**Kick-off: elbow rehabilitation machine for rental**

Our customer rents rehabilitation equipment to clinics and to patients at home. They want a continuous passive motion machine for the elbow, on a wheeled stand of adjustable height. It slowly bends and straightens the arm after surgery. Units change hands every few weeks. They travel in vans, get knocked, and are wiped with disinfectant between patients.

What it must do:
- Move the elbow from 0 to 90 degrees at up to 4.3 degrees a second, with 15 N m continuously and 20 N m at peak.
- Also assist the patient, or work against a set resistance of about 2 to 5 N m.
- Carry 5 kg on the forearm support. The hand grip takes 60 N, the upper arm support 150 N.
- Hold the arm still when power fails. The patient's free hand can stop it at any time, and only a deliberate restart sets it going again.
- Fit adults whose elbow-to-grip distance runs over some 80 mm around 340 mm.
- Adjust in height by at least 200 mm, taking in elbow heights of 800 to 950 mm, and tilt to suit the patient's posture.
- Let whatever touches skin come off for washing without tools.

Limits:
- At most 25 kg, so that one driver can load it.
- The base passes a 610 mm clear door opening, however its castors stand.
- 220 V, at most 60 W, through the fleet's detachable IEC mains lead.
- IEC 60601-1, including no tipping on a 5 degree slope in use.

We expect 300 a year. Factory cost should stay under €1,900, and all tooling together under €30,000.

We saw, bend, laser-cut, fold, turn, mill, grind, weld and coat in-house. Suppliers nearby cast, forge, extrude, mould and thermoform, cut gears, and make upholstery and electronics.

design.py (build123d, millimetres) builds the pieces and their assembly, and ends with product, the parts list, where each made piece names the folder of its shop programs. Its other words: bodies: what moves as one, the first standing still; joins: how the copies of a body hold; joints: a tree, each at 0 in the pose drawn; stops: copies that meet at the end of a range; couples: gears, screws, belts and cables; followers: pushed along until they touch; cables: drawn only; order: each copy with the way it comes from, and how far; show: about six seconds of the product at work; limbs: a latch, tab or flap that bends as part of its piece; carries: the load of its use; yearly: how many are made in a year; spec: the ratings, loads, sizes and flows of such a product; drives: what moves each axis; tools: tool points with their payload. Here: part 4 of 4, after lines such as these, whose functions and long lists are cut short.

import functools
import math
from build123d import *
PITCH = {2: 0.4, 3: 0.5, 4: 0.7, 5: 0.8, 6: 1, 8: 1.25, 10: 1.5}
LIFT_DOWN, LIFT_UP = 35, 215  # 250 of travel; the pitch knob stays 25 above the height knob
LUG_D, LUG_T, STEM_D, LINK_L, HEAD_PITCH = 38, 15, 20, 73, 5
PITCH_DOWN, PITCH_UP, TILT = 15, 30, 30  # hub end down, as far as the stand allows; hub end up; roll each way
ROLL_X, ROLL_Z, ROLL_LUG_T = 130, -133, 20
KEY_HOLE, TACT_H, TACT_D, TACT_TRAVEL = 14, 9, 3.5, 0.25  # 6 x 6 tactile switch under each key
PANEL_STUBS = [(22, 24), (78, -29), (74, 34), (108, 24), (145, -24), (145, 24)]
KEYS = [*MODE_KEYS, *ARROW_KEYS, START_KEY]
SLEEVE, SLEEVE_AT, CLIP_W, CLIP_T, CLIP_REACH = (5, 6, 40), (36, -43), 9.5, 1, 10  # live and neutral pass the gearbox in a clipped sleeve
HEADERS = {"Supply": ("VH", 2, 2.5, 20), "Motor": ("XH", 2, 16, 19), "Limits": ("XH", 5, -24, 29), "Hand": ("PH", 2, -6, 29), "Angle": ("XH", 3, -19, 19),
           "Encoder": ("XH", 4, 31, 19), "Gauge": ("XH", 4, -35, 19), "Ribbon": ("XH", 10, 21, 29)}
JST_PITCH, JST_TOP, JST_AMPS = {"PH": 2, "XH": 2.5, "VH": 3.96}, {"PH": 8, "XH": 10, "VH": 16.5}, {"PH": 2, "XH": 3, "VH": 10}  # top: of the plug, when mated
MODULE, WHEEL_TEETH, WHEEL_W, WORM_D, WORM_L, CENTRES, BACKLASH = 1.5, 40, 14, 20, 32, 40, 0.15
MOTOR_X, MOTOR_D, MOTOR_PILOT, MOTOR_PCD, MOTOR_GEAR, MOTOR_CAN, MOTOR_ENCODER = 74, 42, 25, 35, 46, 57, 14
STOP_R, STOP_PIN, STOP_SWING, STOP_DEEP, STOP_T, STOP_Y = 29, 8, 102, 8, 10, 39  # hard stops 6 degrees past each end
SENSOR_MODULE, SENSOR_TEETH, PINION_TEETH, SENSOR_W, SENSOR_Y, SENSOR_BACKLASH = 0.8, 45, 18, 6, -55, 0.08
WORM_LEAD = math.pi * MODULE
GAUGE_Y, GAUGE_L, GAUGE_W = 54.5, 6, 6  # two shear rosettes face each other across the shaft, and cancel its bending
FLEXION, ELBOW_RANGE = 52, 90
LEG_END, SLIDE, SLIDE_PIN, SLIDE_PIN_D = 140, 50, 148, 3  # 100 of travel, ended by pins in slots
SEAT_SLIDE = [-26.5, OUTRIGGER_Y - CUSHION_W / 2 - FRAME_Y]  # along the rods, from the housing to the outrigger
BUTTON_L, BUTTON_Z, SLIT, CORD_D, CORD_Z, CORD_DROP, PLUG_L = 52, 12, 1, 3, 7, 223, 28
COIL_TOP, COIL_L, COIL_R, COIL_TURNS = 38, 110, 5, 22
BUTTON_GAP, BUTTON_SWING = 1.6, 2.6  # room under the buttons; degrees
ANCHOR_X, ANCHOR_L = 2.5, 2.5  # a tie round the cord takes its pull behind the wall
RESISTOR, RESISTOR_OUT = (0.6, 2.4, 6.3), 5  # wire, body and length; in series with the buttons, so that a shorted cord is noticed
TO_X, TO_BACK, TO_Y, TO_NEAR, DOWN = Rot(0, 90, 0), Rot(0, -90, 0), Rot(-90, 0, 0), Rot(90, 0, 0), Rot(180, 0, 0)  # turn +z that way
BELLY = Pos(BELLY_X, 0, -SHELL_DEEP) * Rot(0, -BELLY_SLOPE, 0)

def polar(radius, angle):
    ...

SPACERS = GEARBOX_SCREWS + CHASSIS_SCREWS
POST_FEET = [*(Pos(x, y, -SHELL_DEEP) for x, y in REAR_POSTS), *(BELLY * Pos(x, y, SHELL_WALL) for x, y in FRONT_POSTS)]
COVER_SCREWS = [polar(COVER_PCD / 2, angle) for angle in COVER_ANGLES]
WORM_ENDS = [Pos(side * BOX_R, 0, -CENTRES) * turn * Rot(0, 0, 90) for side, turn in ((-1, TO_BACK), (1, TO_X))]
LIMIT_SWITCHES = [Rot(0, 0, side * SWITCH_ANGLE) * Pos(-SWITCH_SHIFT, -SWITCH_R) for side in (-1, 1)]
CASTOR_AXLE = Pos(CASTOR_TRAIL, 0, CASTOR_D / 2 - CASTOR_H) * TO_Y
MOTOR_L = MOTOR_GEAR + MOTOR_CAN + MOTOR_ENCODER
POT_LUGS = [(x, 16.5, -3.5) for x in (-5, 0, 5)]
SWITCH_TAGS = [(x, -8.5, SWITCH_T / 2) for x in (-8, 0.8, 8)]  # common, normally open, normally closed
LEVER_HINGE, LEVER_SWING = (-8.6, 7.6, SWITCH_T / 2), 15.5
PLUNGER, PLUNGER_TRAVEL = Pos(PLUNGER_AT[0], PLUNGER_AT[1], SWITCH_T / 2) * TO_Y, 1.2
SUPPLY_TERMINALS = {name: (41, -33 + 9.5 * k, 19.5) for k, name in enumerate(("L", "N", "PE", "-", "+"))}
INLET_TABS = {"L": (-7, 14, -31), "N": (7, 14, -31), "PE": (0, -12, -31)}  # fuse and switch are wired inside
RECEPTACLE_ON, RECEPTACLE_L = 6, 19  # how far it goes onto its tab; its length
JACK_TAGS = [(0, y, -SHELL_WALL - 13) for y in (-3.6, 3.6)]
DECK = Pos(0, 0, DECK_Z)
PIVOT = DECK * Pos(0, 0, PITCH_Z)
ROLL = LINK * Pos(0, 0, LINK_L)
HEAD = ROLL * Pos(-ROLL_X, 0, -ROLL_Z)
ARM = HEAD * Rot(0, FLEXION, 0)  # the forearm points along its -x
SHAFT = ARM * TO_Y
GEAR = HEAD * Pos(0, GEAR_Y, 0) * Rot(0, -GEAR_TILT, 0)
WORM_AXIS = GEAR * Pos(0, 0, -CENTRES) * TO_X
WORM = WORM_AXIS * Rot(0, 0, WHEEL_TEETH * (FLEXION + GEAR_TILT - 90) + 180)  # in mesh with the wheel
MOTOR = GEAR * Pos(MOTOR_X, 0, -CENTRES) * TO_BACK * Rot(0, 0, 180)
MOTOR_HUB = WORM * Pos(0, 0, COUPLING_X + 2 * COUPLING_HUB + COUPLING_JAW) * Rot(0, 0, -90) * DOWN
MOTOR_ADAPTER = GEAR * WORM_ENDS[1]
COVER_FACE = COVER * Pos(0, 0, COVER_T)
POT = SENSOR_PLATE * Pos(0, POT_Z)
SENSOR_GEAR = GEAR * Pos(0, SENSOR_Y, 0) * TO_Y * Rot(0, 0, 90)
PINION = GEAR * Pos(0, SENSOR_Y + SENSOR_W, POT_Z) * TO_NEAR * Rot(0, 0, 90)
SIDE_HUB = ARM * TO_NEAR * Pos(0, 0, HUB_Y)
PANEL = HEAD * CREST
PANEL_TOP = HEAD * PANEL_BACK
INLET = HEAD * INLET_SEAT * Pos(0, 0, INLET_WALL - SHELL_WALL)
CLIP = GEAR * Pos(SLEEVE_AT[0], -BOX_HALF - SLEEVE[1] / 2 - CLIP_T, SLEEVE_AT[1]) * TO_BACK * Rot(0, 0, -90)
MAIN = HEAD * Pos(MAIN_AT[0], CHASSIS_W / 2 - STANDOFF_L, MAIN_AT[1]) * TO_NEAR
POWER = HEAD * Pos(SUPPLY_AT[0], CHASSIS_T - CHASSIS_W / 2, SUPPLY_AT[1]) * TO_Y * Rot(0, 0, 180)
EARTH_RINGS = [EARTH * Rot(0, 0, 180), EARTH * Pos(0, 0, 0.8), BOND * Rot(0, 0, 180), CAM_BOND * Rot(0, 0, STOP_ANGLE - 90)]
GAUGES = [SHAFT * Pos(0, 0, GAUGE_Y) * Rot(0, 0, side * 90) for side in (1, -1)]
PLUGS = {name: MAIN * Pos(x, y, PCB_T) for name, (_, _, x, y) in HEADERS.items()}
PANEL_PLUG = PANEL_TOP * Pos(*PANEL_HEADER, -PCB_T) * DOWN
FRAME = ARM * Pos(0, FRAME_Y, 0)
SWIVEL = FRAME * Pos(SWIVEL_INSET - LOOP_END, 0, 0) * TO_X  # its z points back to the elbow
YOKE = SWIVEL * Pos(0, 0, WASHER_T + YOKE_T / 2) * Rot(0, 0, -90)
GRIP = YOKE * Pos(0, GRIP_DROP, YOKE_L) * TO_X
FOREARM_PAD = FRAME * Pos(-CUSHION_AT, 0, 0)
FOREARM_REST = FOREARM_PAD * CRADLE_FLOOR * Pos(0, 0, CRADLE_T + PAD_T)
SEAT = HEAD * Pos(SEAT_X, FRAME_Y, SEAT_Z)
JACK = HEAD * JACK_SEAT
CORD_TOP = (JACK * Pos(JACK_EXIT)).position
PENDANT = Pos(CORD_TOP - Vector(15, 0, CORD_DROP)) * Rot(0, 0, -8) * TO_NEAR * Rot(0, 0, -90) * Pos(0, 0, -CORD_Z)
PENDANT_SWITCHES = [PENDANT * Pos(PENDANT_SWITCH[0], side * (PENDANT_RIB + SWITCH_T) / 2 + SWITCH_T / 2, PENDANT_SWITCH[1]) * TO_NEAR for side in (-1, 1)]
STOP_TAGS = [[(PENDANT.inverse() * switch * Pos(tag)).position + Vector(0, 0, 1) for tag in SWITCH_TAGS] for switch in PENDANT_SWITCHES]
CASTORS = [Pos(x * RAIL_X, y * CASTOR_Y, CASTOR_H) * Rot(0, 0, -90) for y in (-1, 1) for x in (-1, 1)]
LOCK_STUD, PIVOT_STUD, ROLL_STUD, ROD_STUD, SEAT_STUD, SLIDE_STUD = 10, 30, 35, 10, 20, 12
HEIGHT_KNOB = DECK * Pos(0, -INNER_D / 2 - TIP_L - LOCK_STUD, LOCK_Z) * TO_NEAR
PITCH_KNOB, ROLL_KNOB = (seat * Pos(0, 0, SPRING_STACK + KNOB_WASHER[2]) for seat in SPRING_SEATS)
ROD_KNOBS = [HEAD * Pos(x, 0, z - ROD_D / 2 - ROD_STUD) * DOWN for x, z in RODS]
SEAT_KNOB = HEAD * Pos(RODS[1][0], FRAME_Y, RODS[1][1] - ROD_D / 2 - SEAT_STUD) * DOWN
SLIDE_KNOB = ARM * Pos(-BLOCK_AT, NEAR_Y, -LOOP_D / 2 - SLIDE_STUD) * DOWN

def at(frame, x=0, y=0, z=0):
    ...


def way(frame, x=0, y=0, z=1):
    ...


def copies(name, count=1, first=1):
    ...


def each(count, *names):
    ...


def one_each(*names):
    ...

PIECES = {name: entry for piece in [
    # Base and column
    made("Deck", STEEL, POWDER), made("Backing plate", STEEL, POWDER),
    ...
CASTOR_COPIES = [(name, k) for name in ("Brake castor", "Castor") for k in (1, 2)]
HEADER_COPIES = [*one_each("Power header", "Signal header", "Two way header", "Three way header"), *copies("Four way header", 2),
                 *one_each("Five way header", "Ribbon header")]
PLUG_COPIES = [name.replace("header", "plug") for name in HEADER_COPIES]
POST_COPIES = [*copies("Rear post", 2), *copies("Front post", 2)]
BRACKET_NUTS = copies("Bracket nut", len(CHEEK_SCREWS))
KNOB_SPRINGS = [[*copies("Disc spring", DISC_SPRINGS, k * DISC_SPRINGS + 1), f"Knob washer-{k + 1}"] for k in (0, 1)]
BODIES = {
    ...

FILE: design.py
    "forearm": [
        *one_each("Output shaft", "Worm wheel", "Wheel key", "Long key", "Shim", "Stop cam", "Stop pin", "Cam screw", "Earth screw"),
        *one_each("Sensor gear", "Sensor gear screw", "Side hub", "Hub screw", "Hub face"),
        *one_each("Drive disc", "Disc screw", "End washer", "End screw", "Outer disc", "Clamp block"),
        *one_each("Cradle", "Cradle foam", "Cradle cover", "Forearm strap", "Band", "Elbow band"),
        *each(2, "Shaft bearing inner", "Short key", "Strain gauge", "Side tube", "Tube pin"), "Shoulder screw-2", "Earth terminal-4", "Earth lock washer-3"],
    "worm": [*one_each("Worm", "Coupling spider", "Gearmotor shaft"), *each(2, "Worm shim", "Worm bearing inner", "Coupling hub", "Coupling screw")],
    "sensor": one_each("Potentiometer shaft", "Sensor pinion", "Pinion screw"),
    "extension lever": ["Limit switch lever-1"],
    "flexion lever": ["Limit switch lever-2"],
    "slide knob": ["Slide knob-1"],
    "loop": [*each(2, "Loop half", "Slide pin", "Swivel washer"), *one_each("Swivel boss", "Wave washer", "Shoulder screw")],
    "grip": [*one_each("Yoke", "Grip bar", "Foam grip", "Grip sleeve"), *copies("Grip screw", 2)],
    "hand switch": [*one_each("Hand switch sole", "Hand switch shell", "Cord anchor", "Line resistor"),
                    *each(2, "Stop switch", "Hand switch screw"), *copies("Stop switch screw", 4)],
    **{f"plunger {k}": [f"Stop switch plunger-{k}"] for k in (1, 2)},
}


def joins(kind, pieces, others):
    """Each of the pieces is joined to one other copy, or to its own partner in a list."""
    pieces = [pieces] if isinstance(pieces, str) else pieces
    return [[piece, other, kind] for piece, other in zip(pieces, [others] * len(pieces) if isinstance(others, str) else others)]


# Castor stems, set screws, shoulder screws and the screws of drive, column and frame go in with medium thread-locking compound.
JOINS = [
    *joins("weld", ["Rail-1", "Rail-2", "Backing plate-1"], "Deck-1"),
    *joins("weld", each(4, "Rail cap", "Castor boss"), 4 * copies("Rail", 2)),
    *joins("weld", "Flange-1", "Outer tube-1"),
    *joins("glue", "Collar-1", "Outer tube-1"),  # retaining compound, as for the side tubes
    *joins("press", "Piston ring-1", "Piston-1"),  # stretched into its groove
    *joins("press", [*copies("Piston pin", 2), "Lug pin-1"], "Inner tube-1"),
    *joins("press", [*copies("Piston pin", 2), "Lug pin-1"], ["Piston-1", "Piston-1", "Column lug-1"]),
    *joins("press", copies("Tilt pin", 2), ["Column lug-1", "Link-1"]),

    *joins("snap", "Mains inlet-1", "Lower shell-1"),
    *joins("press", copies("Mains receptacle", 3), "Mains inlet-1"),
    *joins("clamp", "Mains sleeve-1", "Mains clip-1"),
    *joins("press", [*each(2, "Earth stud", "Chassis nut"), *BRACKET_NUTS], "Chassis-1"),  # the sheet flows into their knurled grooves
    *joins("press", copies("Board standoff", 4), "Board cheek-1"),  # clinched likewise
    *joins("solder", HEADER_COPIES, "Main board-1"),
    *joins("solder", ["Ribbon header-2", "Display-1", *copies("Key switch", len(KEYS))], "Panel board-1"),
    *joins("press", [*PLUG_COPIES, "Ribbon plug-2"], [*HEADER_COPIES, "Ribbon header-2"]),  # keyed plugs that go in and out by hand

    *joins("press", "Jack plug-1", "Jack socket-1"),  # held by the socket's contact spring, and pulled by hand
    *joins("glue", one_each("Overlay", "Lens", "Panel frame"), "Upper shell-1"),
    *joins("press", copies("Panel pin", 2), "Panel frame-1"),
    *joins("glue", POST_COPIES, "Panel frame-1"),
    *joins("press", copies("Post insert", 4), POST_COPIES),  # knurled, and melted in with a hot tip

    *joins("press", copies("Shaft seal", 2), ["Gearbox-1", "Gearbox cover-1"]),
    *joins("press", [*copies("Shaft bearing inner", 2), "Worm wheel-1"], "Output shaft-1"),
    *joins("press", copies("Worm bearing inner", 2), "Worm-1"),
    *joins("glue", copies("Strain gauge", 2), "Output shaft-1"),
    *joins("press", "Stop pin-1", "Stop cam-1"),
    *joins("glue", "Hub face-1", "Side hub-1"),

    *joins("glue", copies("Side tube", 2), ["Drive disc-1", "Outer disc-1"]),
    *joins("press", 2 * copies("Tube pin", 2), ["Drive disc-1", "Outer disc-1", *copies("Side tube", 2)]),
    *joins("weld", copies("Side tube", 2), "Cradle-1"),
    *joins("weld", "Clamp block-1", "Side tube-1"),
    *joins("weld", copies("Loop half", 2), "Swivel boss-1"),
    *joins("press", copies("Slide pin", 2), copies("Loop half", 2)),
    *joins("press", "Foam grip-1", "Grip bar-1"),
    *joins("glue", one_each("Cradle foam", "Cushion foam"), one_each("Cradle cover", "Cushion cover")),  # the cover is also closed under the foam
    *joins("sew", one_each("Forearm strap", "Band", "Elbow band"), "Cradle cover-1"),
    *joins("sew", ["Upper arm strap-1", *copies("Seat band", 2)], "Cushion cover-1"),
    # Straps and bands close with hook-and-loop tape; when its bands are opened, each cushion lifts off to be washed.
    *joins("tie", [*one_each("Band", "Elbow band"), *copies("Seat band", 2)], ["Side tube-1", "Side tube-1", "Tray-1", "Tray-1"]),
    *joins("press", "Grip sleeve-1", "Foam grip-1"),  # drawn tight by the same tape, and opened by hand
    *joins("press", "Seat guide-1", "Seat carrier-1"),
    *joins("press", "Outrigger bush-1", "Outrigger-1"),
]

LOOSEN, PART = 540, 1.5  # a knob is turned back so far; the teeth then part so far
PITCH_RANGE = [HEAD_PITCH - PITCH_UP, HEAD_PITCH + PITCH_DOWN]


def joint(name, kind, on, frame, axis=(0, 0, 1), moves=None, **more):
    return {"name": name, "type": kind, "on": on, "moves": moves or name, "at": at(frame), "axis": way(frame, *axis), **more}


def knob_joint(name, on, frame, size, stud):
    return joint(name, "screw", on, frame, pitch=PITCH[size], range=[0, 360 * stud / PITCH[size]], comes_out=True)


def loosened(name):
    return {f"{name} knob": LOOSEN}


JOINTS = [
    *[joint(f"castor {n}", "hinge", "base", place) for n, place in enumerate(CASTORS, 1)],
    *[joint(f"wheel {n}", "hinge", f"castor {n}", place * CASTOR_AXLE) for n, place in enumerate(CASTORS, 1)],
    knob_joint("height knob", "base", HEIGHT_KNOB, 8, LOCK_STUD),
    joint("height", "turn-slide", "base", DECK, moves="column", range={"slide": [-LIFT_DOWN, LIFT_UP], "turn": [-180, 180]},  # it turns without end
          after=loosened("height"), holds_by=["Height knob-1", "Inner tube-1"]),
    knob_joint("pitch knob", "column", PITCH_KNOB, 8, PIVOT_STUD - LUG_T),
    joint("pitch", "turn-slide", "column", PIVOT, (0, -1, 0), "link", range={"slide": [0, PART], "turn": PITCH_RANGE},
          after=loosened("pitch") | {"pitch.slide": PART}, holds_by=["Link-1", "Column lug-1"]),
    knob_joint("roll knob", "link", ROLL_KNOB, 8, ROLL_STUD - ROLL_LUG_T),
    joint("roll", "turn-slide", "link", ROLL, (-1, 0, 0), "head", range={"slide": [0, PART], "turn": [-TILT, TILT]},
          after=loosened("roll") | {"roll.slide": PART}, holds_by=["Saddle-1", "Link-1"]),
    joint("elbow", "hinge", "head", SHAFT, moves="forearm", range=[-FLEXION, ELBOW_RANGE - FLEXION]),
    joint("worm", "hinge", "head", WORM_AXIS),
    joint("sensor", "hinge", "head", POT * DOWN),
    *[joint(name, "hinge", "head", COVER_FACE * seat * Pos(LEVER_HINGE) * DOWN, range=[0, LEVER_SWING])
      for name, seat in zip(("extension lever", "flexion lever"), LIMIT_SWITCHES)],
    *[joint(f"key {k}", "slide", "head", PANEL_TOP * Pos(*key, TACT_H) * DOWN, range=[0, TACT_TRAVEL]) for k, key in enumerate(KEYS, 1)],
    knob_joint("seat knob", "seat", SEAT_KNOB, 6, SEAT_STUD),
    joint("seat", "slide", "head", SEAT, (0, 1, 0), range=SEAT_SLIDE, after=loosened("seat"), holds_by=["Seat knob-1", "Short rod-1"]),
    knob_joint("slide knob", "forearm", SLIDE_KNOB, 6, SLIDE_STUD),
    joint("length", "slide", "forearm", FRAME, (-1, 0, 0), "loop", range=[-SLIDE, SLIDE], after=loosened("slide"), holds_by=["Slide knob-1", "Loop half-1"]),
    joint("grip", "hinge", "loop", SWIVEL, holds_by=["Swivel washer-2", "Yoke-1"]),
    joint("hand switch", "ball", "head", Pos(CORD_TOP), slack=True),  # it hangs on its coiled cord, and is taken in the patient's free hand
    *[joint(f"plunger {k}", "slide", "hand switch", switch * PLUNGER * DOWN, range=[0, PLUNGER_TRAVEL]) for k, switch in enumerate(PENDANT_SWITCHES, 1)],
]


def put(names, frame=None, travel=30, axis=(0, 0, 1), **more):
    """One step of the assembly: the copies come along that axis of the frame."""
    step = {"put": [names] if isinstance(names, str) else names, **more}
    return step if frame is None else {**step, "from": way(frame, *axis), "travel": travel}


def group(name, *steps):
    return {"group": name, "steps": list(steps)}


FLOOR = Location()
BELOW, NEAR, FAR, BACK, FRONT = (0, 0, -1), (0, -1, 0), (0, 1, 0), (-1, 0, 0), (1, 0, 0)

BASE_STEPS = [
    put("Deck-1"), put("Backing plate-1", FLOOR, 40, BELOW), put("Rail-1", FLOOR, 40, BACK), put("Rail-2", FLOOR, 40, FRONT),
    put(copies("Rail cap", 2), FLOOR, 20, NEAR), put(copies("Rail cap", 2, 3), FLOOR, 20, FAR), put(copies("Castor boss", 4), FLOOR, 30, BELOW),
    # The base is powder-coated now.
    *[put([f"{name} {part}-{k}" for part in ("head", "fork", "wheel", "tyre")], FLOOR, 40, BELOW) for name, k in CASTOR_COPIES],
    group("inner column", put("Inner tube-1"), put("Piston-1", FLOOR, 170, BELOW), put("Piston pin-1", FLOOR, 30, NEAR), put("Piston pin-2", FLOOR, 30, FAR),
          put("Piston ring-1", FLOOR, 140, BELOW)),
    group("column", put("Outer tube-1"), put("Flange-1", FLOOR, 30, BELOW), put("Collar-1", FLOOR),
          put("@inner column", FLOOR, 430, BELOW), put("Height knob-1", HEIGHT_KNOB, 20)),
    put("@column", FLOOR), put(copies("Flange screw", 4), FLOOR, 30, BELOW),
    group("column lug", put("Column lug-1"), put("Tilt pin-1", PITCH_KNOB, 15), put(one_each("Gas spring tube", "Gas spring rod"), FLOOR, 20, BELOW)),
    put("@column lug", FLOOR, 440), put("Lug pin-1", FLOOR, 30, NEAR), put("Gas spring nut-1", FLOOR, 20, BELOW),
    group("link", put("Link-1"), put("Tilt pin-2", ROLL_KNOB, 15)),
    put("@link", PITCH_KNOB), *[put(name, PITCH_KNOB, 15) for name in KNOB_SPRINGS[0]], put("Pitch knob-1", PITCH_KNOB, 40),
]


def worm_end_steps(k, end):
    return [put(f"Worm shim-{k}", end), put([f"Worm bearing inner-{k}", f"Worm bearing outer-{k}"], end)]


GEARBOX_STEPS = [
    group("shaft", put("Output shaft-1"), put(["Shaft bearing inner-1", "Shaft bearing outer-1"], SHAFT, 100, BELOW),
          put("Wheel key-1", SHAFT, 10, FRONT), put("Worm wheel-1", SHAFT, 110), put("Shim-1", SHAFT, 90),
          put(["Shaft bearing inner-2", "Shaft bearing outer-2"], SHAFT, 90)),
    group("motor", put(one_each("Gearmotor", "Gearmotor shaft")), put("Coupling hub-2", MOTOR), put("Coupling screw-2", MOTOR_HUB, 15, FRONT),
          put("Motor adapter-1", MOTOR, 40), put(copies("Motor screw", 4), MOTOR, 40)),
    group("mains clip", put("Mains clip-1"), put("Mains sleeve-1", CLIP, 40)),
    group("sensor", put("Sensor plate-1"), put(["Potentiometer-1", "Potentiometer shaft-1"], POT, 30, BELOW), put("Potentiometer nut-1", POT),
          put("Sensor pinion-1", POT), put("Pinion screw-1", PINION, 15, FRONT)),
    group("stop cam", put("Stop cam-1"), put("Stop pin-1", SHAFT, 20, BELOW)),
    group("gearbox", put("Gearbox-1"), put("@shaft", SHAFT, 130), put("Gearbox cover-1", SHAFT, 90), put(copies("Cover screw", len(COVER_SCREWS)), SHAFT, 40),
          put("Shaft seal-1", SHAFT, 80, BELOW), put("Shaft seal-2", SHAFT, 70),
          put("Worm-1", WORM_AXIS, 90, lead=WORM_LEAD, at=at(WORM_AXIS)),
          *worm_end_steps(1, GEAR * WORM_ENDS[0]), put("Worm retainer-1", WORM_AXIS, 20, BELOW), put(copies("Retainer screw", 4), WORM_AXIS, 20, BELOW),
          *worm_end_steps(2, MOTOR_ADAPTER),
          put("Coupling hub-1", WORM), put("Coupling screw-1", WORM, 15, FRONT), put("Coupling spider-1", WORM),
          put("@motor", MOTOR_ADAPTER, 40), put(copies("Adapter screw", 4), MOTOR_ADAPTER, 45),
          put("@mains clip", POT, 15), put("Clip screw-1", POT, 15),
          put("Short key-2", SHAFT, 10, FRONT), put("@stop cam", SHAFT, 70), put("Cam screw-1", SHAFT, 20, NEAR),
          *[put(name, SHAFT, 12) for name in ("Earth terminal-4", "Earth lock washer-3", "Earth screw-1")],
          *[put(f"Strain gauge-{k}", gauge, 8, FRONT) for k, gauge in enumerate(GAUGES, 1)], put("Long key-1", SHAFT, 10, FRONT),
          *[put([f"Limit switch-{k}", f"Limit switch lever-{k}"], SHAFT, 20) for k in (1, 2)], put(copies("Switch screw", 4), SHAFT, 20),
          put(copies("Sensor pillar", 2), POT), put("@sensor", POT), put(copies("Sensor screw", 2), POT, 20),
          put("Sensor gear-1", POT, 60), put("Sensor gear screw-1", SENSOR_GEAR, 10, FRONT),
          put("Short key-1", SHAFT, 10, FRONT), put("Side hub-1", SIDE_HUB, 40), put("Hub screw-1", SIDE_HUB, 30, NEAR), put("Hub face-1", SIDE_HUB)),
]

HEAD_STEPS = [
    group("chassis", put("Chassis-1"), put([*copies("Earth stud", 2), *BRACKET_NUTS], HEAD, 20, BELOW), put(copies("Chassis nut", 2), HEAD, 10),
          put("Earth terminal-1", HEAD, 15), put(copies("Earth terminal", 2, 2), HEAD, 15), put(copies("Earth lock washer", 2), HEAD, 15),
          put(copies("Earth nut", 2), HEAD, 15)),
    group("supply", put("Supply cheek-1"), put("Power supply-1", POWER, 20), put(copies("Supply screw", 2), POWER, 15, BELOW)),
    group("inlet", put(one_each("Mains inlet", "Mains rocker")), put(copies("Mains receptacle", 3), INLET, 15, BELOW)),  # the leads are drawn out through the wall for this
    group("main board", put("Main board-1"), put(HEADER_COPIES, MAIN, 15)),
    group("controller", put("Board cheek-1"), put(copies("Board standoff", 4), MAIN, 20, BELOW), put("@main board", MAIN, 20),
          put(copies("Board screw", 4), MAIN, 15)),
    group("panel board", put("Panel board-1"), put("Display-1", PANEL, 15),
          *[put([f"Key switch-{k}", f"Key switch button-{k}"], PANEL, 15) for k in range(1, len(KEYS) + 1)],
          put("Ribbon header-2", PANEL_PLUG, 15), put("Ribbon plug-2", PANEL_PLUG, 15)),
    *[group(f"post {k}", put(post), put(f"Post insert-{k}", HEAD * POST_FEET[k - 1], 15, BELOW)) for k, post in enumerate(POST_COPIES, 1)],
    group("panel frame", put("Panel frame-1"), put(copies("Panel pin", 2), PANEL, 15)),
    group("lid", put("Upper shell-1"), put("@panel frame", PANEL, 20, BELOW), put("Lens-1", PANEL, 10), put("Overlay-1", PANEL, 15),
          put("@panel board", PANEL, 30, BELOW), put(copies("Panel screw", len(PANEL_STUBS)), PANEL, 15, BELOW),
          *[put(f"@post {k}", HEAD * foot, 20, BELOW) for k, foot in enumerate(POST_FEET, 1)],
          put("Jack socket-1", JACK, 15, BELOW), put("Jack nut-1", JACK, 15)),
    group("head", put("Base plate-1"), put("Lower shell-1", HEAD), put(copies("Shell spacer", len(SPACERS)), HEAD, 15),
          put("@chassis", HEAD, 80), put(copies("Chassis screw", 2), HEAD, 20, BELOW),
          put("@gearbox", HEAD, 130), put(copies("Gearbox screw", 4), HEAD, 30, BELOW),
          put("@supply", HEAD, 120), put("@controller", HEAD, 120), put(copies("Cheek screw", 4), HEAD, 20),
          put("@inlet", INLET, 55),
          put(PLUG_COPIES, MAIN, 10),  # the lid is held above the head meanwhile, on the slack of its leads
          put("@lid", HEAD, 140), put(copies("Rear post screw", 2), HEAD, 30, BELOW), put(copies("Front post screw", 2), HEAD * BELLY, 15, BELOW),
          put("Saddle-1", HEAD, 30, BELOW), put(copies("Saddle screw", 4), HEAD, 15, BELOW)),
    put("@head", ROLL_KNOB, 30), *[put(name, ROLL_KNOB, 15) for name in KNOB_SPRINGS[1]], put("Roll knob-1", ROLL_KNOB, 40),
]


def cushion_steps(name, frame, strap, bands):
    """The strap is sewn to the empty cover; the filled cushion is then laid on and banded down."""
    return [group(name, put(f"{name} cover-1"), put(strap, frame, 60), put(f"{name} foam-1", frame, 60, BELOW)), put(f"@{name}", frame, 60), put(bands, in_place="wound")]


def stop_switch_steps(k, side):
    return [put([f"Stop switch-{k}", f"Stop switch plunger-{k}"], PENDANT, 15, side), put(copies("Stop switch screw", 2, 2 * k - 1), PENDANT, 20, side)]


ARM_STEPS = [
    group("frame", put("Cradle-1"), put(copies("Side tube", 2), ARM, 20, BELOW), put("Clamp block-1", ARM, 20, BELOW),
          put("Drive disc-1", ARM, 30, FRONT), put("Outer disc-1", ARM, 30, FRONT), put(copies("Tube pin", 2), SHAFT, 20)),
    put("@frame", SHAFT, 60), put("Disc screw-1", SHAFT, 20, FAR), put("End washer-1", SHAFT, 20), put("End screw-1", SHAFT, 20),
    group("grip", put("Grip bar-1"), put("Foam grip-1", GRIP, 100), put("Grip sleeve-1", GRIP, 100)),  # the sleeve goes on slack, and is then drawn tight
    group("loop", put("Swivel boss-1"), put("Loop half-1", ARM, 20, NEAR), put("Loop half-2", ARM, 20, FAR),
          *[put(name, SWIVEL, 15) for name in ("Swivel washer-1", "Yoke-1", "Swivel washer-2", "Wave washer-1")], put("Shoulder screw-1", SWIVEL, 25),
          put("@grip", YOKE, 40), put("Grip screw-1", GRIP, 20), put("Grip screw-2", GRIP, 20, BELOW)),
    put("@loop", ARM, 150, BACK), put(copies("Slide pin", 2), ARM, 15, BELOW), put("Slide knob-1", SLIDE_KNOB, 20),
    *cushion_steps("Cradle", FOREARM_PAD, "Forearm strap-1", one_each("Band", "Elbow band")),
    group("seat", put("Seat carrier-1"), put("Seat guide-1", HEAD, 60, NEAR), put(one_each("Long rod", "Short rod"), HEAD, 130, NEAR),
          put("Tray-1", HEAD), put(copies("Tray screw", 2), HEAD, 15), put("Seat knob-1", SEAT_KNOB, 20)),
    put("@seat", HEAD, 100, FAR), *[put(f"Rod knob-{k}", place, 20) for k, place in enumerate(ROD_KNOBS, 1)],
    *cushion_steps("Cushion", SEAT, "Upper arm strap-1", copies("Seat band", 2)),
    group("outrigger", put("Outrigger-1"), put("Outrigger bush-1", HEAD, 15, NEAR)),
    put("@outrigger", HEAD, 20, FAR), put([*copies("Rod screw", 2), "Shoulder screw-2"], HEAD, 25, FAR),
    group("hand switch", put("Hand switch sole-1"), *stop_switch_steps(1, NEAR), *stop_switch_steps(2, FAR), put("Line resistor-1", PENDANT, 15),
          put("Hand switch shell-1", PENDANT), put("Cord anchor-1", in_place="tied"), put(copies("Hand switch screw", 2), PENDANT, 35, BELOW)),
    put("Jack plug-1", JACK, 20), put("@hand switch", FLOOR, 60, NEAR),
]
ORDER = BASE_STEPS + GEARBOX_STEPS + HEAD_STEPS + ARM_STEPS


#   220 V, 0.6 A: C14 inlet, 1 A fuse in the live core and two-pole switch; from insulated receptacles through a clipped sleeve to the supply.
#   Earth goes to its own stud on the chassis, and on to the supply. A lead from a second stud to the stop cam earths the shaft and the arm's frame;
#       the stand is earthed through the spacers and the masked seats of the base plate.
#   24 V, 2.5 A: supply, Supply plug, 1.25 A fuse, DRV8871 bridge; through the stop relay to the Motor plug and motor. The motor is rated 0.9 A;
#       the bridge limits it to 0.64 A, which is about 20 N m at the elbow.
#   5 V, 0.5 A: converter on the main board; feeds the ATmega328P, the panel (Ribbon plug), the Hall encoder (Encoder plug), the potentiometer
#       (Angle plug) and the HX711 with its gauge bridge (Gauge plug, four cores in a loose turn round the shaft).
#   The limit switches lie in the motor's lead, each bridged by a diode so that the arm can back off. They share the Limits plug, whose middle way
#       is empty, and so can't change places. Supply (VH), Motor (XH) and Hand (PH) are of three series: none fits another's header.
#   The two closed contacts of the hand switch feed the stop relay's coil (Hand plug), through a contact of the relay itself: a press or a pulled
#       plug cuts the drive until the Start key is pressed, whatever the controller does. It reads the line resistor, and so finds a shorted cord.
#   The stop relay sits between the limit switches and the Motor plug. As it drops out, its changeover contact parts the motor from the bridge and
#       shorts it, past the diodes, so that any slip of the worm is slowed both ways.
#   The worm replaces a brake as long as its friction stays above 0.07; that is to be tested with grease and vibration.


def bent(d, corners, body="head", frame=HEAD):
    """Points and headings of a lead that is bent at these corners, to 3.5 diameters."""
    corners = [Vector(corner) for corner in corners]
    legs = [(b - a).normalized() for a, b in zip(corners, corners[1:])]
    points = [(corners[0], legs[0])]
    for corner, before, after in zip(corners[1:], legs, legs[1:]):
        back = 3.5 * d * math.tan(math.radians(before.get_angle(after)) / 2)
        points += [(corner - before * back, before), (corner + after * back, after)]
    return [[body, at(frame, *point), way(frame, *heading)] for point, heading in (*points, (corners[-1], legs[-1]))]


def lead(d, colour, *corners, **where):
    return {"d": d, "finish": f"{colour} plastic", "through": bent(d, corners, **where)}


def in_head(frame, point):
    return (HEAD.inverse() * frame * Pos(point)).position


def leaving(frame, point, heading, length):
    """The first leg of a lead, from a tag of a part."""
    return in_head(frame, point), in_head(frame, Vector(point) + Vector(heading) * length)


def to_plug(name, pin, lane, start=None):
    """The last legs of a lead: along its lane from x = start, then into a pin of a plug on the main board."""
    series, ways, _, _ = HEADERS[name]
    end = in_head(PLUGS[name], (JST_PITCH[series] * (pin - (ways - 1) / 2), 0, JST_TOP[series]))
    return *([] if start is None else [(start, lane, end.Z)]), (end.X, lane, end.Z), end


def supply_clamp(name, length):
    x, y, _ = SUPPLY_TERMINALS[name]
    return leaving(POWER, (x + 7, y, 13), FRONT, length)


def inlet_tab(name, length):
    return leaving(INLET, Vector(INLET_TABS[name]) - Vector(0, 0, RECEPTACLE_L - RECEPTACLE_ON), BELOW, length)


def through_sleeve(side):
    return [in_head(CLIP, (0, side * MAINS / 2, end * (SLEEVE[2] / 2 + 6))) for end in (1, -1)]


def limit_tag(switch, k):
    return leaving(COVER_FACE * LIMIT_SWITCHES[switch], SWITCH_TAGS[2 * k], NEAR, 5.5)


def motor_tag(y):
    return leaving(MOTOR, (-MOTOR_D / 2, y, 5 - MOTOR_L), BACK, 21)


def round_shaft(y, arm, head):
    """A lead's loose turn about the shaft, by radius and angle: first the points that turn with the arm, then those that stand."""
    return [[body, at(HEAD * Pos(0, y, 0) * TO_NEAR, *polar(radius, angle)), way(HEAD * TO_NEAR, *polar(1, angle + 83), 0)]
            for body, points in (("forearm", arm), ("head", head)) for radius, angle in points]


def hand_switch_cord():
    """From the plug through a close coil, down to the hand switch."""
    end = (PENDANT * Pos(0, 0, CORD_Z)).position
    top, drop = Vector(end.X - 10, end.Y, CORD_TOP.Z - COIL_TOP), Vector(10, 0, -COIL_L) / (4 * COIL_TURNS)
    coil = [["head", list(top + drop * k + Vector(*polar(COIL_R, 90 * k))), list(Vector(*polar(math.pi * COIL_R / 2, 90 * k + 90)) + drop)]
        for k in range(4 * COIL_TURNS + 1)]
    through = [["head", list(CORD_TOP), way(JACK, *FAR)], *coil, ["head", list(top + Vector(10, 0, -COIL_L - 18)), list(BELOW)], ["hand switch", list(end), list(BELOW)],
        ["hand switch", at(PENDANT, ANCHOR_X + ANCHOR_L, 0, CORD_Z), list(BELOW)]]
    return {"d": CORD_D, "finish": "black rubber", "through": through}


MAINS, POWER_WIRE, SIGNAL = 2.2, 1.6, 1.2  # over the insulation: 0.75, 0.5 and 0.25 mm2
FOUR_CORE, TEN_CORE = 2.6, 3.6
GAUGE_ANGLE, BOND_Y = -90 - FLEXION, STOP_Y + STOP_T + 2
RIBBON_TOP = leaving(PANEL_PLUG, (0, 0, JST_TOP["XH"]), (0, 0, 1), 33)
IN_PENDANT = {"body": "hand switch", "frame": PENDANT}
CABLES = [
    lead(MAINS, "brown", *inlet_tab("L", 8), *through_sleeve(-1), *reversed(supply_clamp("L", 8))),
    lead(MAINS, "blue", *inlet_tab("N", 8), *through_sleeve(1), *reversed(supply_clamp("N", 8))),
    lead(MAINS, "green", *inlet_tab("PE", 8), *reversed(leaving(EARTH_RINGS[0], (17, 0, 2), FRONT, 10))),
    lead(MAINS, "green", *leaving(EARTH_RINGS[1], (17, 0, 2), FRONT, 12), *reversed(supply_clamp("PE", 22))),
    {"d": MAINS, "finish": "green plastic", "through": [
        ["forearm", at(EARTH_RINGS[3], 17, 0, 2), way(EARTH_RINGS[3], *FRONT)], *round_shaft(BOND_Y, [(29, 0), (30, 50)], [(30, 115), (32, 180)]),
        *bent(MAINS, [(-34, BOND_Y - 1, -25), *reversed(leaving(EARTH_RINGS[2], (17, 0, 2), FRONT, 10))])]},
    lead(POWER_WIRE, "red", *supply_clamp("+", 7), (80, -14, 12), *to_plug("Supply", 0, 12, 115)),
    lead(POWER_WIRE, "black", *supply_clamp("-", 7), (82, -14, 7), *to_plug("Supply", 1, 10, 117)),
    lead(POWER_WIRE, "red", *motor_tag(6), *to_plug("Motor", 0, 6, 165)),
    lead(POWER_WIRE, "black", *motor_tag(3.5), *to_plug("Motor", 1, 8, 167)),
    lead(FOUR_CORE, "grey", *motor_tag(-4), *to_plug("Encoder", 1.5, 18)),
    lead(TEN_CORE, "grey", *RIBBON_TOP, (62, -10, 3), (62, -6, 32), *to_plug("Ribbon", 4.5, 2)),  # 240 long
    *[lead(SIGNAL, colour, *leaving(POT, lug, FAR, 6), (52 + 2 * k, -22, 46), *to_plug("Angle", k, 22 - 1.5 * k, 85 + 2 * k)) for k,
        (lug, colour) in enumerate(zip(POT_LUGS, ("red", "yellow", "black")))],
    *[lead(POWER_WIRE, "orange", *limit_tag(1, k), (41 + 2 * k, 33, 41 - 9 * k), *to_plug("Limits", k, 25 - 2 * k, 68)) for k in (0, 1)],
    *[lead(POWER_WIRE, "violet", *limit_tag(0, k), (-43 + 5 * k, 46, 37), (-20, 44, 55 - 3 * k), (44, 20 - 2 * k, 51), *to_plug("Limits", 3 + k, 20 - 2 * k, 72))
        for k in (0, 1)],
    *[lead(SIGNAL, "white", *leaving(JACK, tag, BELOW, 5 + 2 * k), (-33 + 2 * k, -47, 50), (15 + 2 * k, 15 - 1.5 * k, 50), (52, 15 - 1.5 * k, 50),
        (52, 15 - 1.5 * k, -4), (76, 15 - 1.5 * k, -4), *to_plug("Hand", k, 15 - 1.5 * k, 76)) for k, tag in enumerate(JACK_TAGS)],
    {"d": FOUR_CORE, "finish": "grey plastic", "through": [
        *round_shaft(GAUGE_Y + 1, [(9.5 + 3 * k, GAUGE_ANGLE + 90 * k) for k in range(4)], [(9.5 + 3 * k, GAUGE_ANGLE + 90 * k) for k in (4, 5)]),
        *bent(FOUR_CORE, [(27, GAUGE_Y + 1, 5), (27, GAUGE_Y - 1, 45), (52, 26, 45), *to_plug("Gauge", 1.5, 22, 75)])]},
    {"d": 0.8, "finish": "red plastic", "through": round_shaft(GAUGE_Y, [(8.5, GAUGE_ANGLE + 90 * k) for k in (-2, -1, 0)], [])},
    hand_switch_cord(),
    *[lead(1, "red", (ANCHOR_X + ANCHOR_L, 0, CORD_Z), (8.6, 0, CORD_Z), common - Vector(5, 0, 0), common, **IN_PENDANT) for common, _, _ in STOP_TAGS],
    lead(RESISTOR[0], "grey", STOP_TAGS[0][2], *[closed + Vector(RESISTOR_OUT, 0) for _, _, closed in STOP_TAGS], STOP_TAGS[1][2], **IN_PENDANT),
]

product = {
    "name": "Elbow continuous passive motion machine",
    "yearly": 300,
    "pieces": PIECES,
    "bodies": BODIES,
    "joins": JOINS,
    "joints": JOINTS,
    "stops": [{"joint": "height.slide", "at": -LIFT_DOWN, "between": ["Inner tube-1", "Deck-1"]},
              {"joint": "height.slide", "at": LIFT_UP, "between": ["Piston-1", "Collar-1"]},
              *[{"joint": "pitch.turn", "at": end, "between": ["Tilt pin-1", "Link-1"]} for end in PITCH_RANGE],
              *[{"joint": "roll.turn", "at": end, "between": ["Tilt pin-2", "Saddle-1"]} for end in (-TILT, TILT)],
              *[{"joint": "length", "at": end, "between": ["Slide pin-1", "Side tube-1"]} for end in (-SLIDE, SLIDE)]],
    "couples": [{"follows": "worm", "drive": "elbow", "ratio": WHEEL_TEETH, "between": ["Worm-1", "Worm wheel-1"]},
                {"follows": "sensor", "drive": "elbow", "ratio": -SENSOR_TEETH / PINION_TEETH, "between": ["Sensor pinion-1", "Sensor gear-1"]}],
    "followers": [{"joint": name, "between": [f"Limit switch lever-{k}", "Stop cam-1"], "toward": -1} for k, name in ((1, "extension lever"), (2, "flexion lever"))]
    + [{"joint": f"plunger {k}", "between": [f"Stop switch plunger-{k}", f"button {k}"], "toward": -1} for k in (1, 2)],
    "limbs": [{"name": f"button {k}", "of": "Hand switch shell-1", "box": [[-1, y, BUTTON_Z + BUTTON_GAP / 2], [BUTTON_L, y + 40, 40]],
               "at": at(PENDANT, BUTTON_L, 0, 29), "axis": way(PENDANT, *NEAR), "range": [0, BUTTON_SWING]} for k, y in ((1, -40), (2, 0))],
    "drives": [{"joint": "elbow", "by": ["Gearmotor-1", "Gearmotor shaft-1"], "rated": 15, "peak": 20, "speed": 4.3}],
    "tools": [{"on": "Cradle cover-1", "at": at(FOREARM_REST), "payload_kg": 5}],
    "cables": CABLES,
    "order": ORDER,
    "show": [
        {"move": {name: LOOSEN for name in ("height knob", "pitch knob", "roll knob", "slide knob")}, "seconds": 0.3},
        {"move": {"pitch.slide": PART, "roll.slide": PART}, "seconds": 0.1},
        {"move": {"height.slide": 90, "height.turn": -20, "pitch.turn": HEAD_PITCH, "roll.turn": 5, "length": 25}, "seconds": 1.2},
        {"move": {"pitch.slide": 0, "roll.slide": 0}, "seconds": 0.1},
        {"move": {name: 0 for name in ("height knob", "pitch knob", "roll knob", "slide knob")}, "seconds": 0.3},
        {"move": {"elbow": -FLEXION, "grip": -30}, "seconds": 1.3},
        {"move": {"elbow": ELBOW_RANGE - FLEXION, "grip": 30}, "seconds": 2},
        {"move": {"elbow": 0, "grip": 0}, "seconds": 1}],
    "carries": [{"on": ["Cradle cover-1"], "newtons": 50}, {"on": ["Cushion cover-1"], "newtons": 40}],
    "spec": {"grams": 18500, "volts": 220, "watts": 60,
             "loads": [{"joint": "elbow", "newton_metres": 20}, {"on": "Foam grip-1", "newtons": 60, "way": way(ARM, *BELOW)},
                       {"on": "Cushion cover-1", "newtons": 150}]},
}
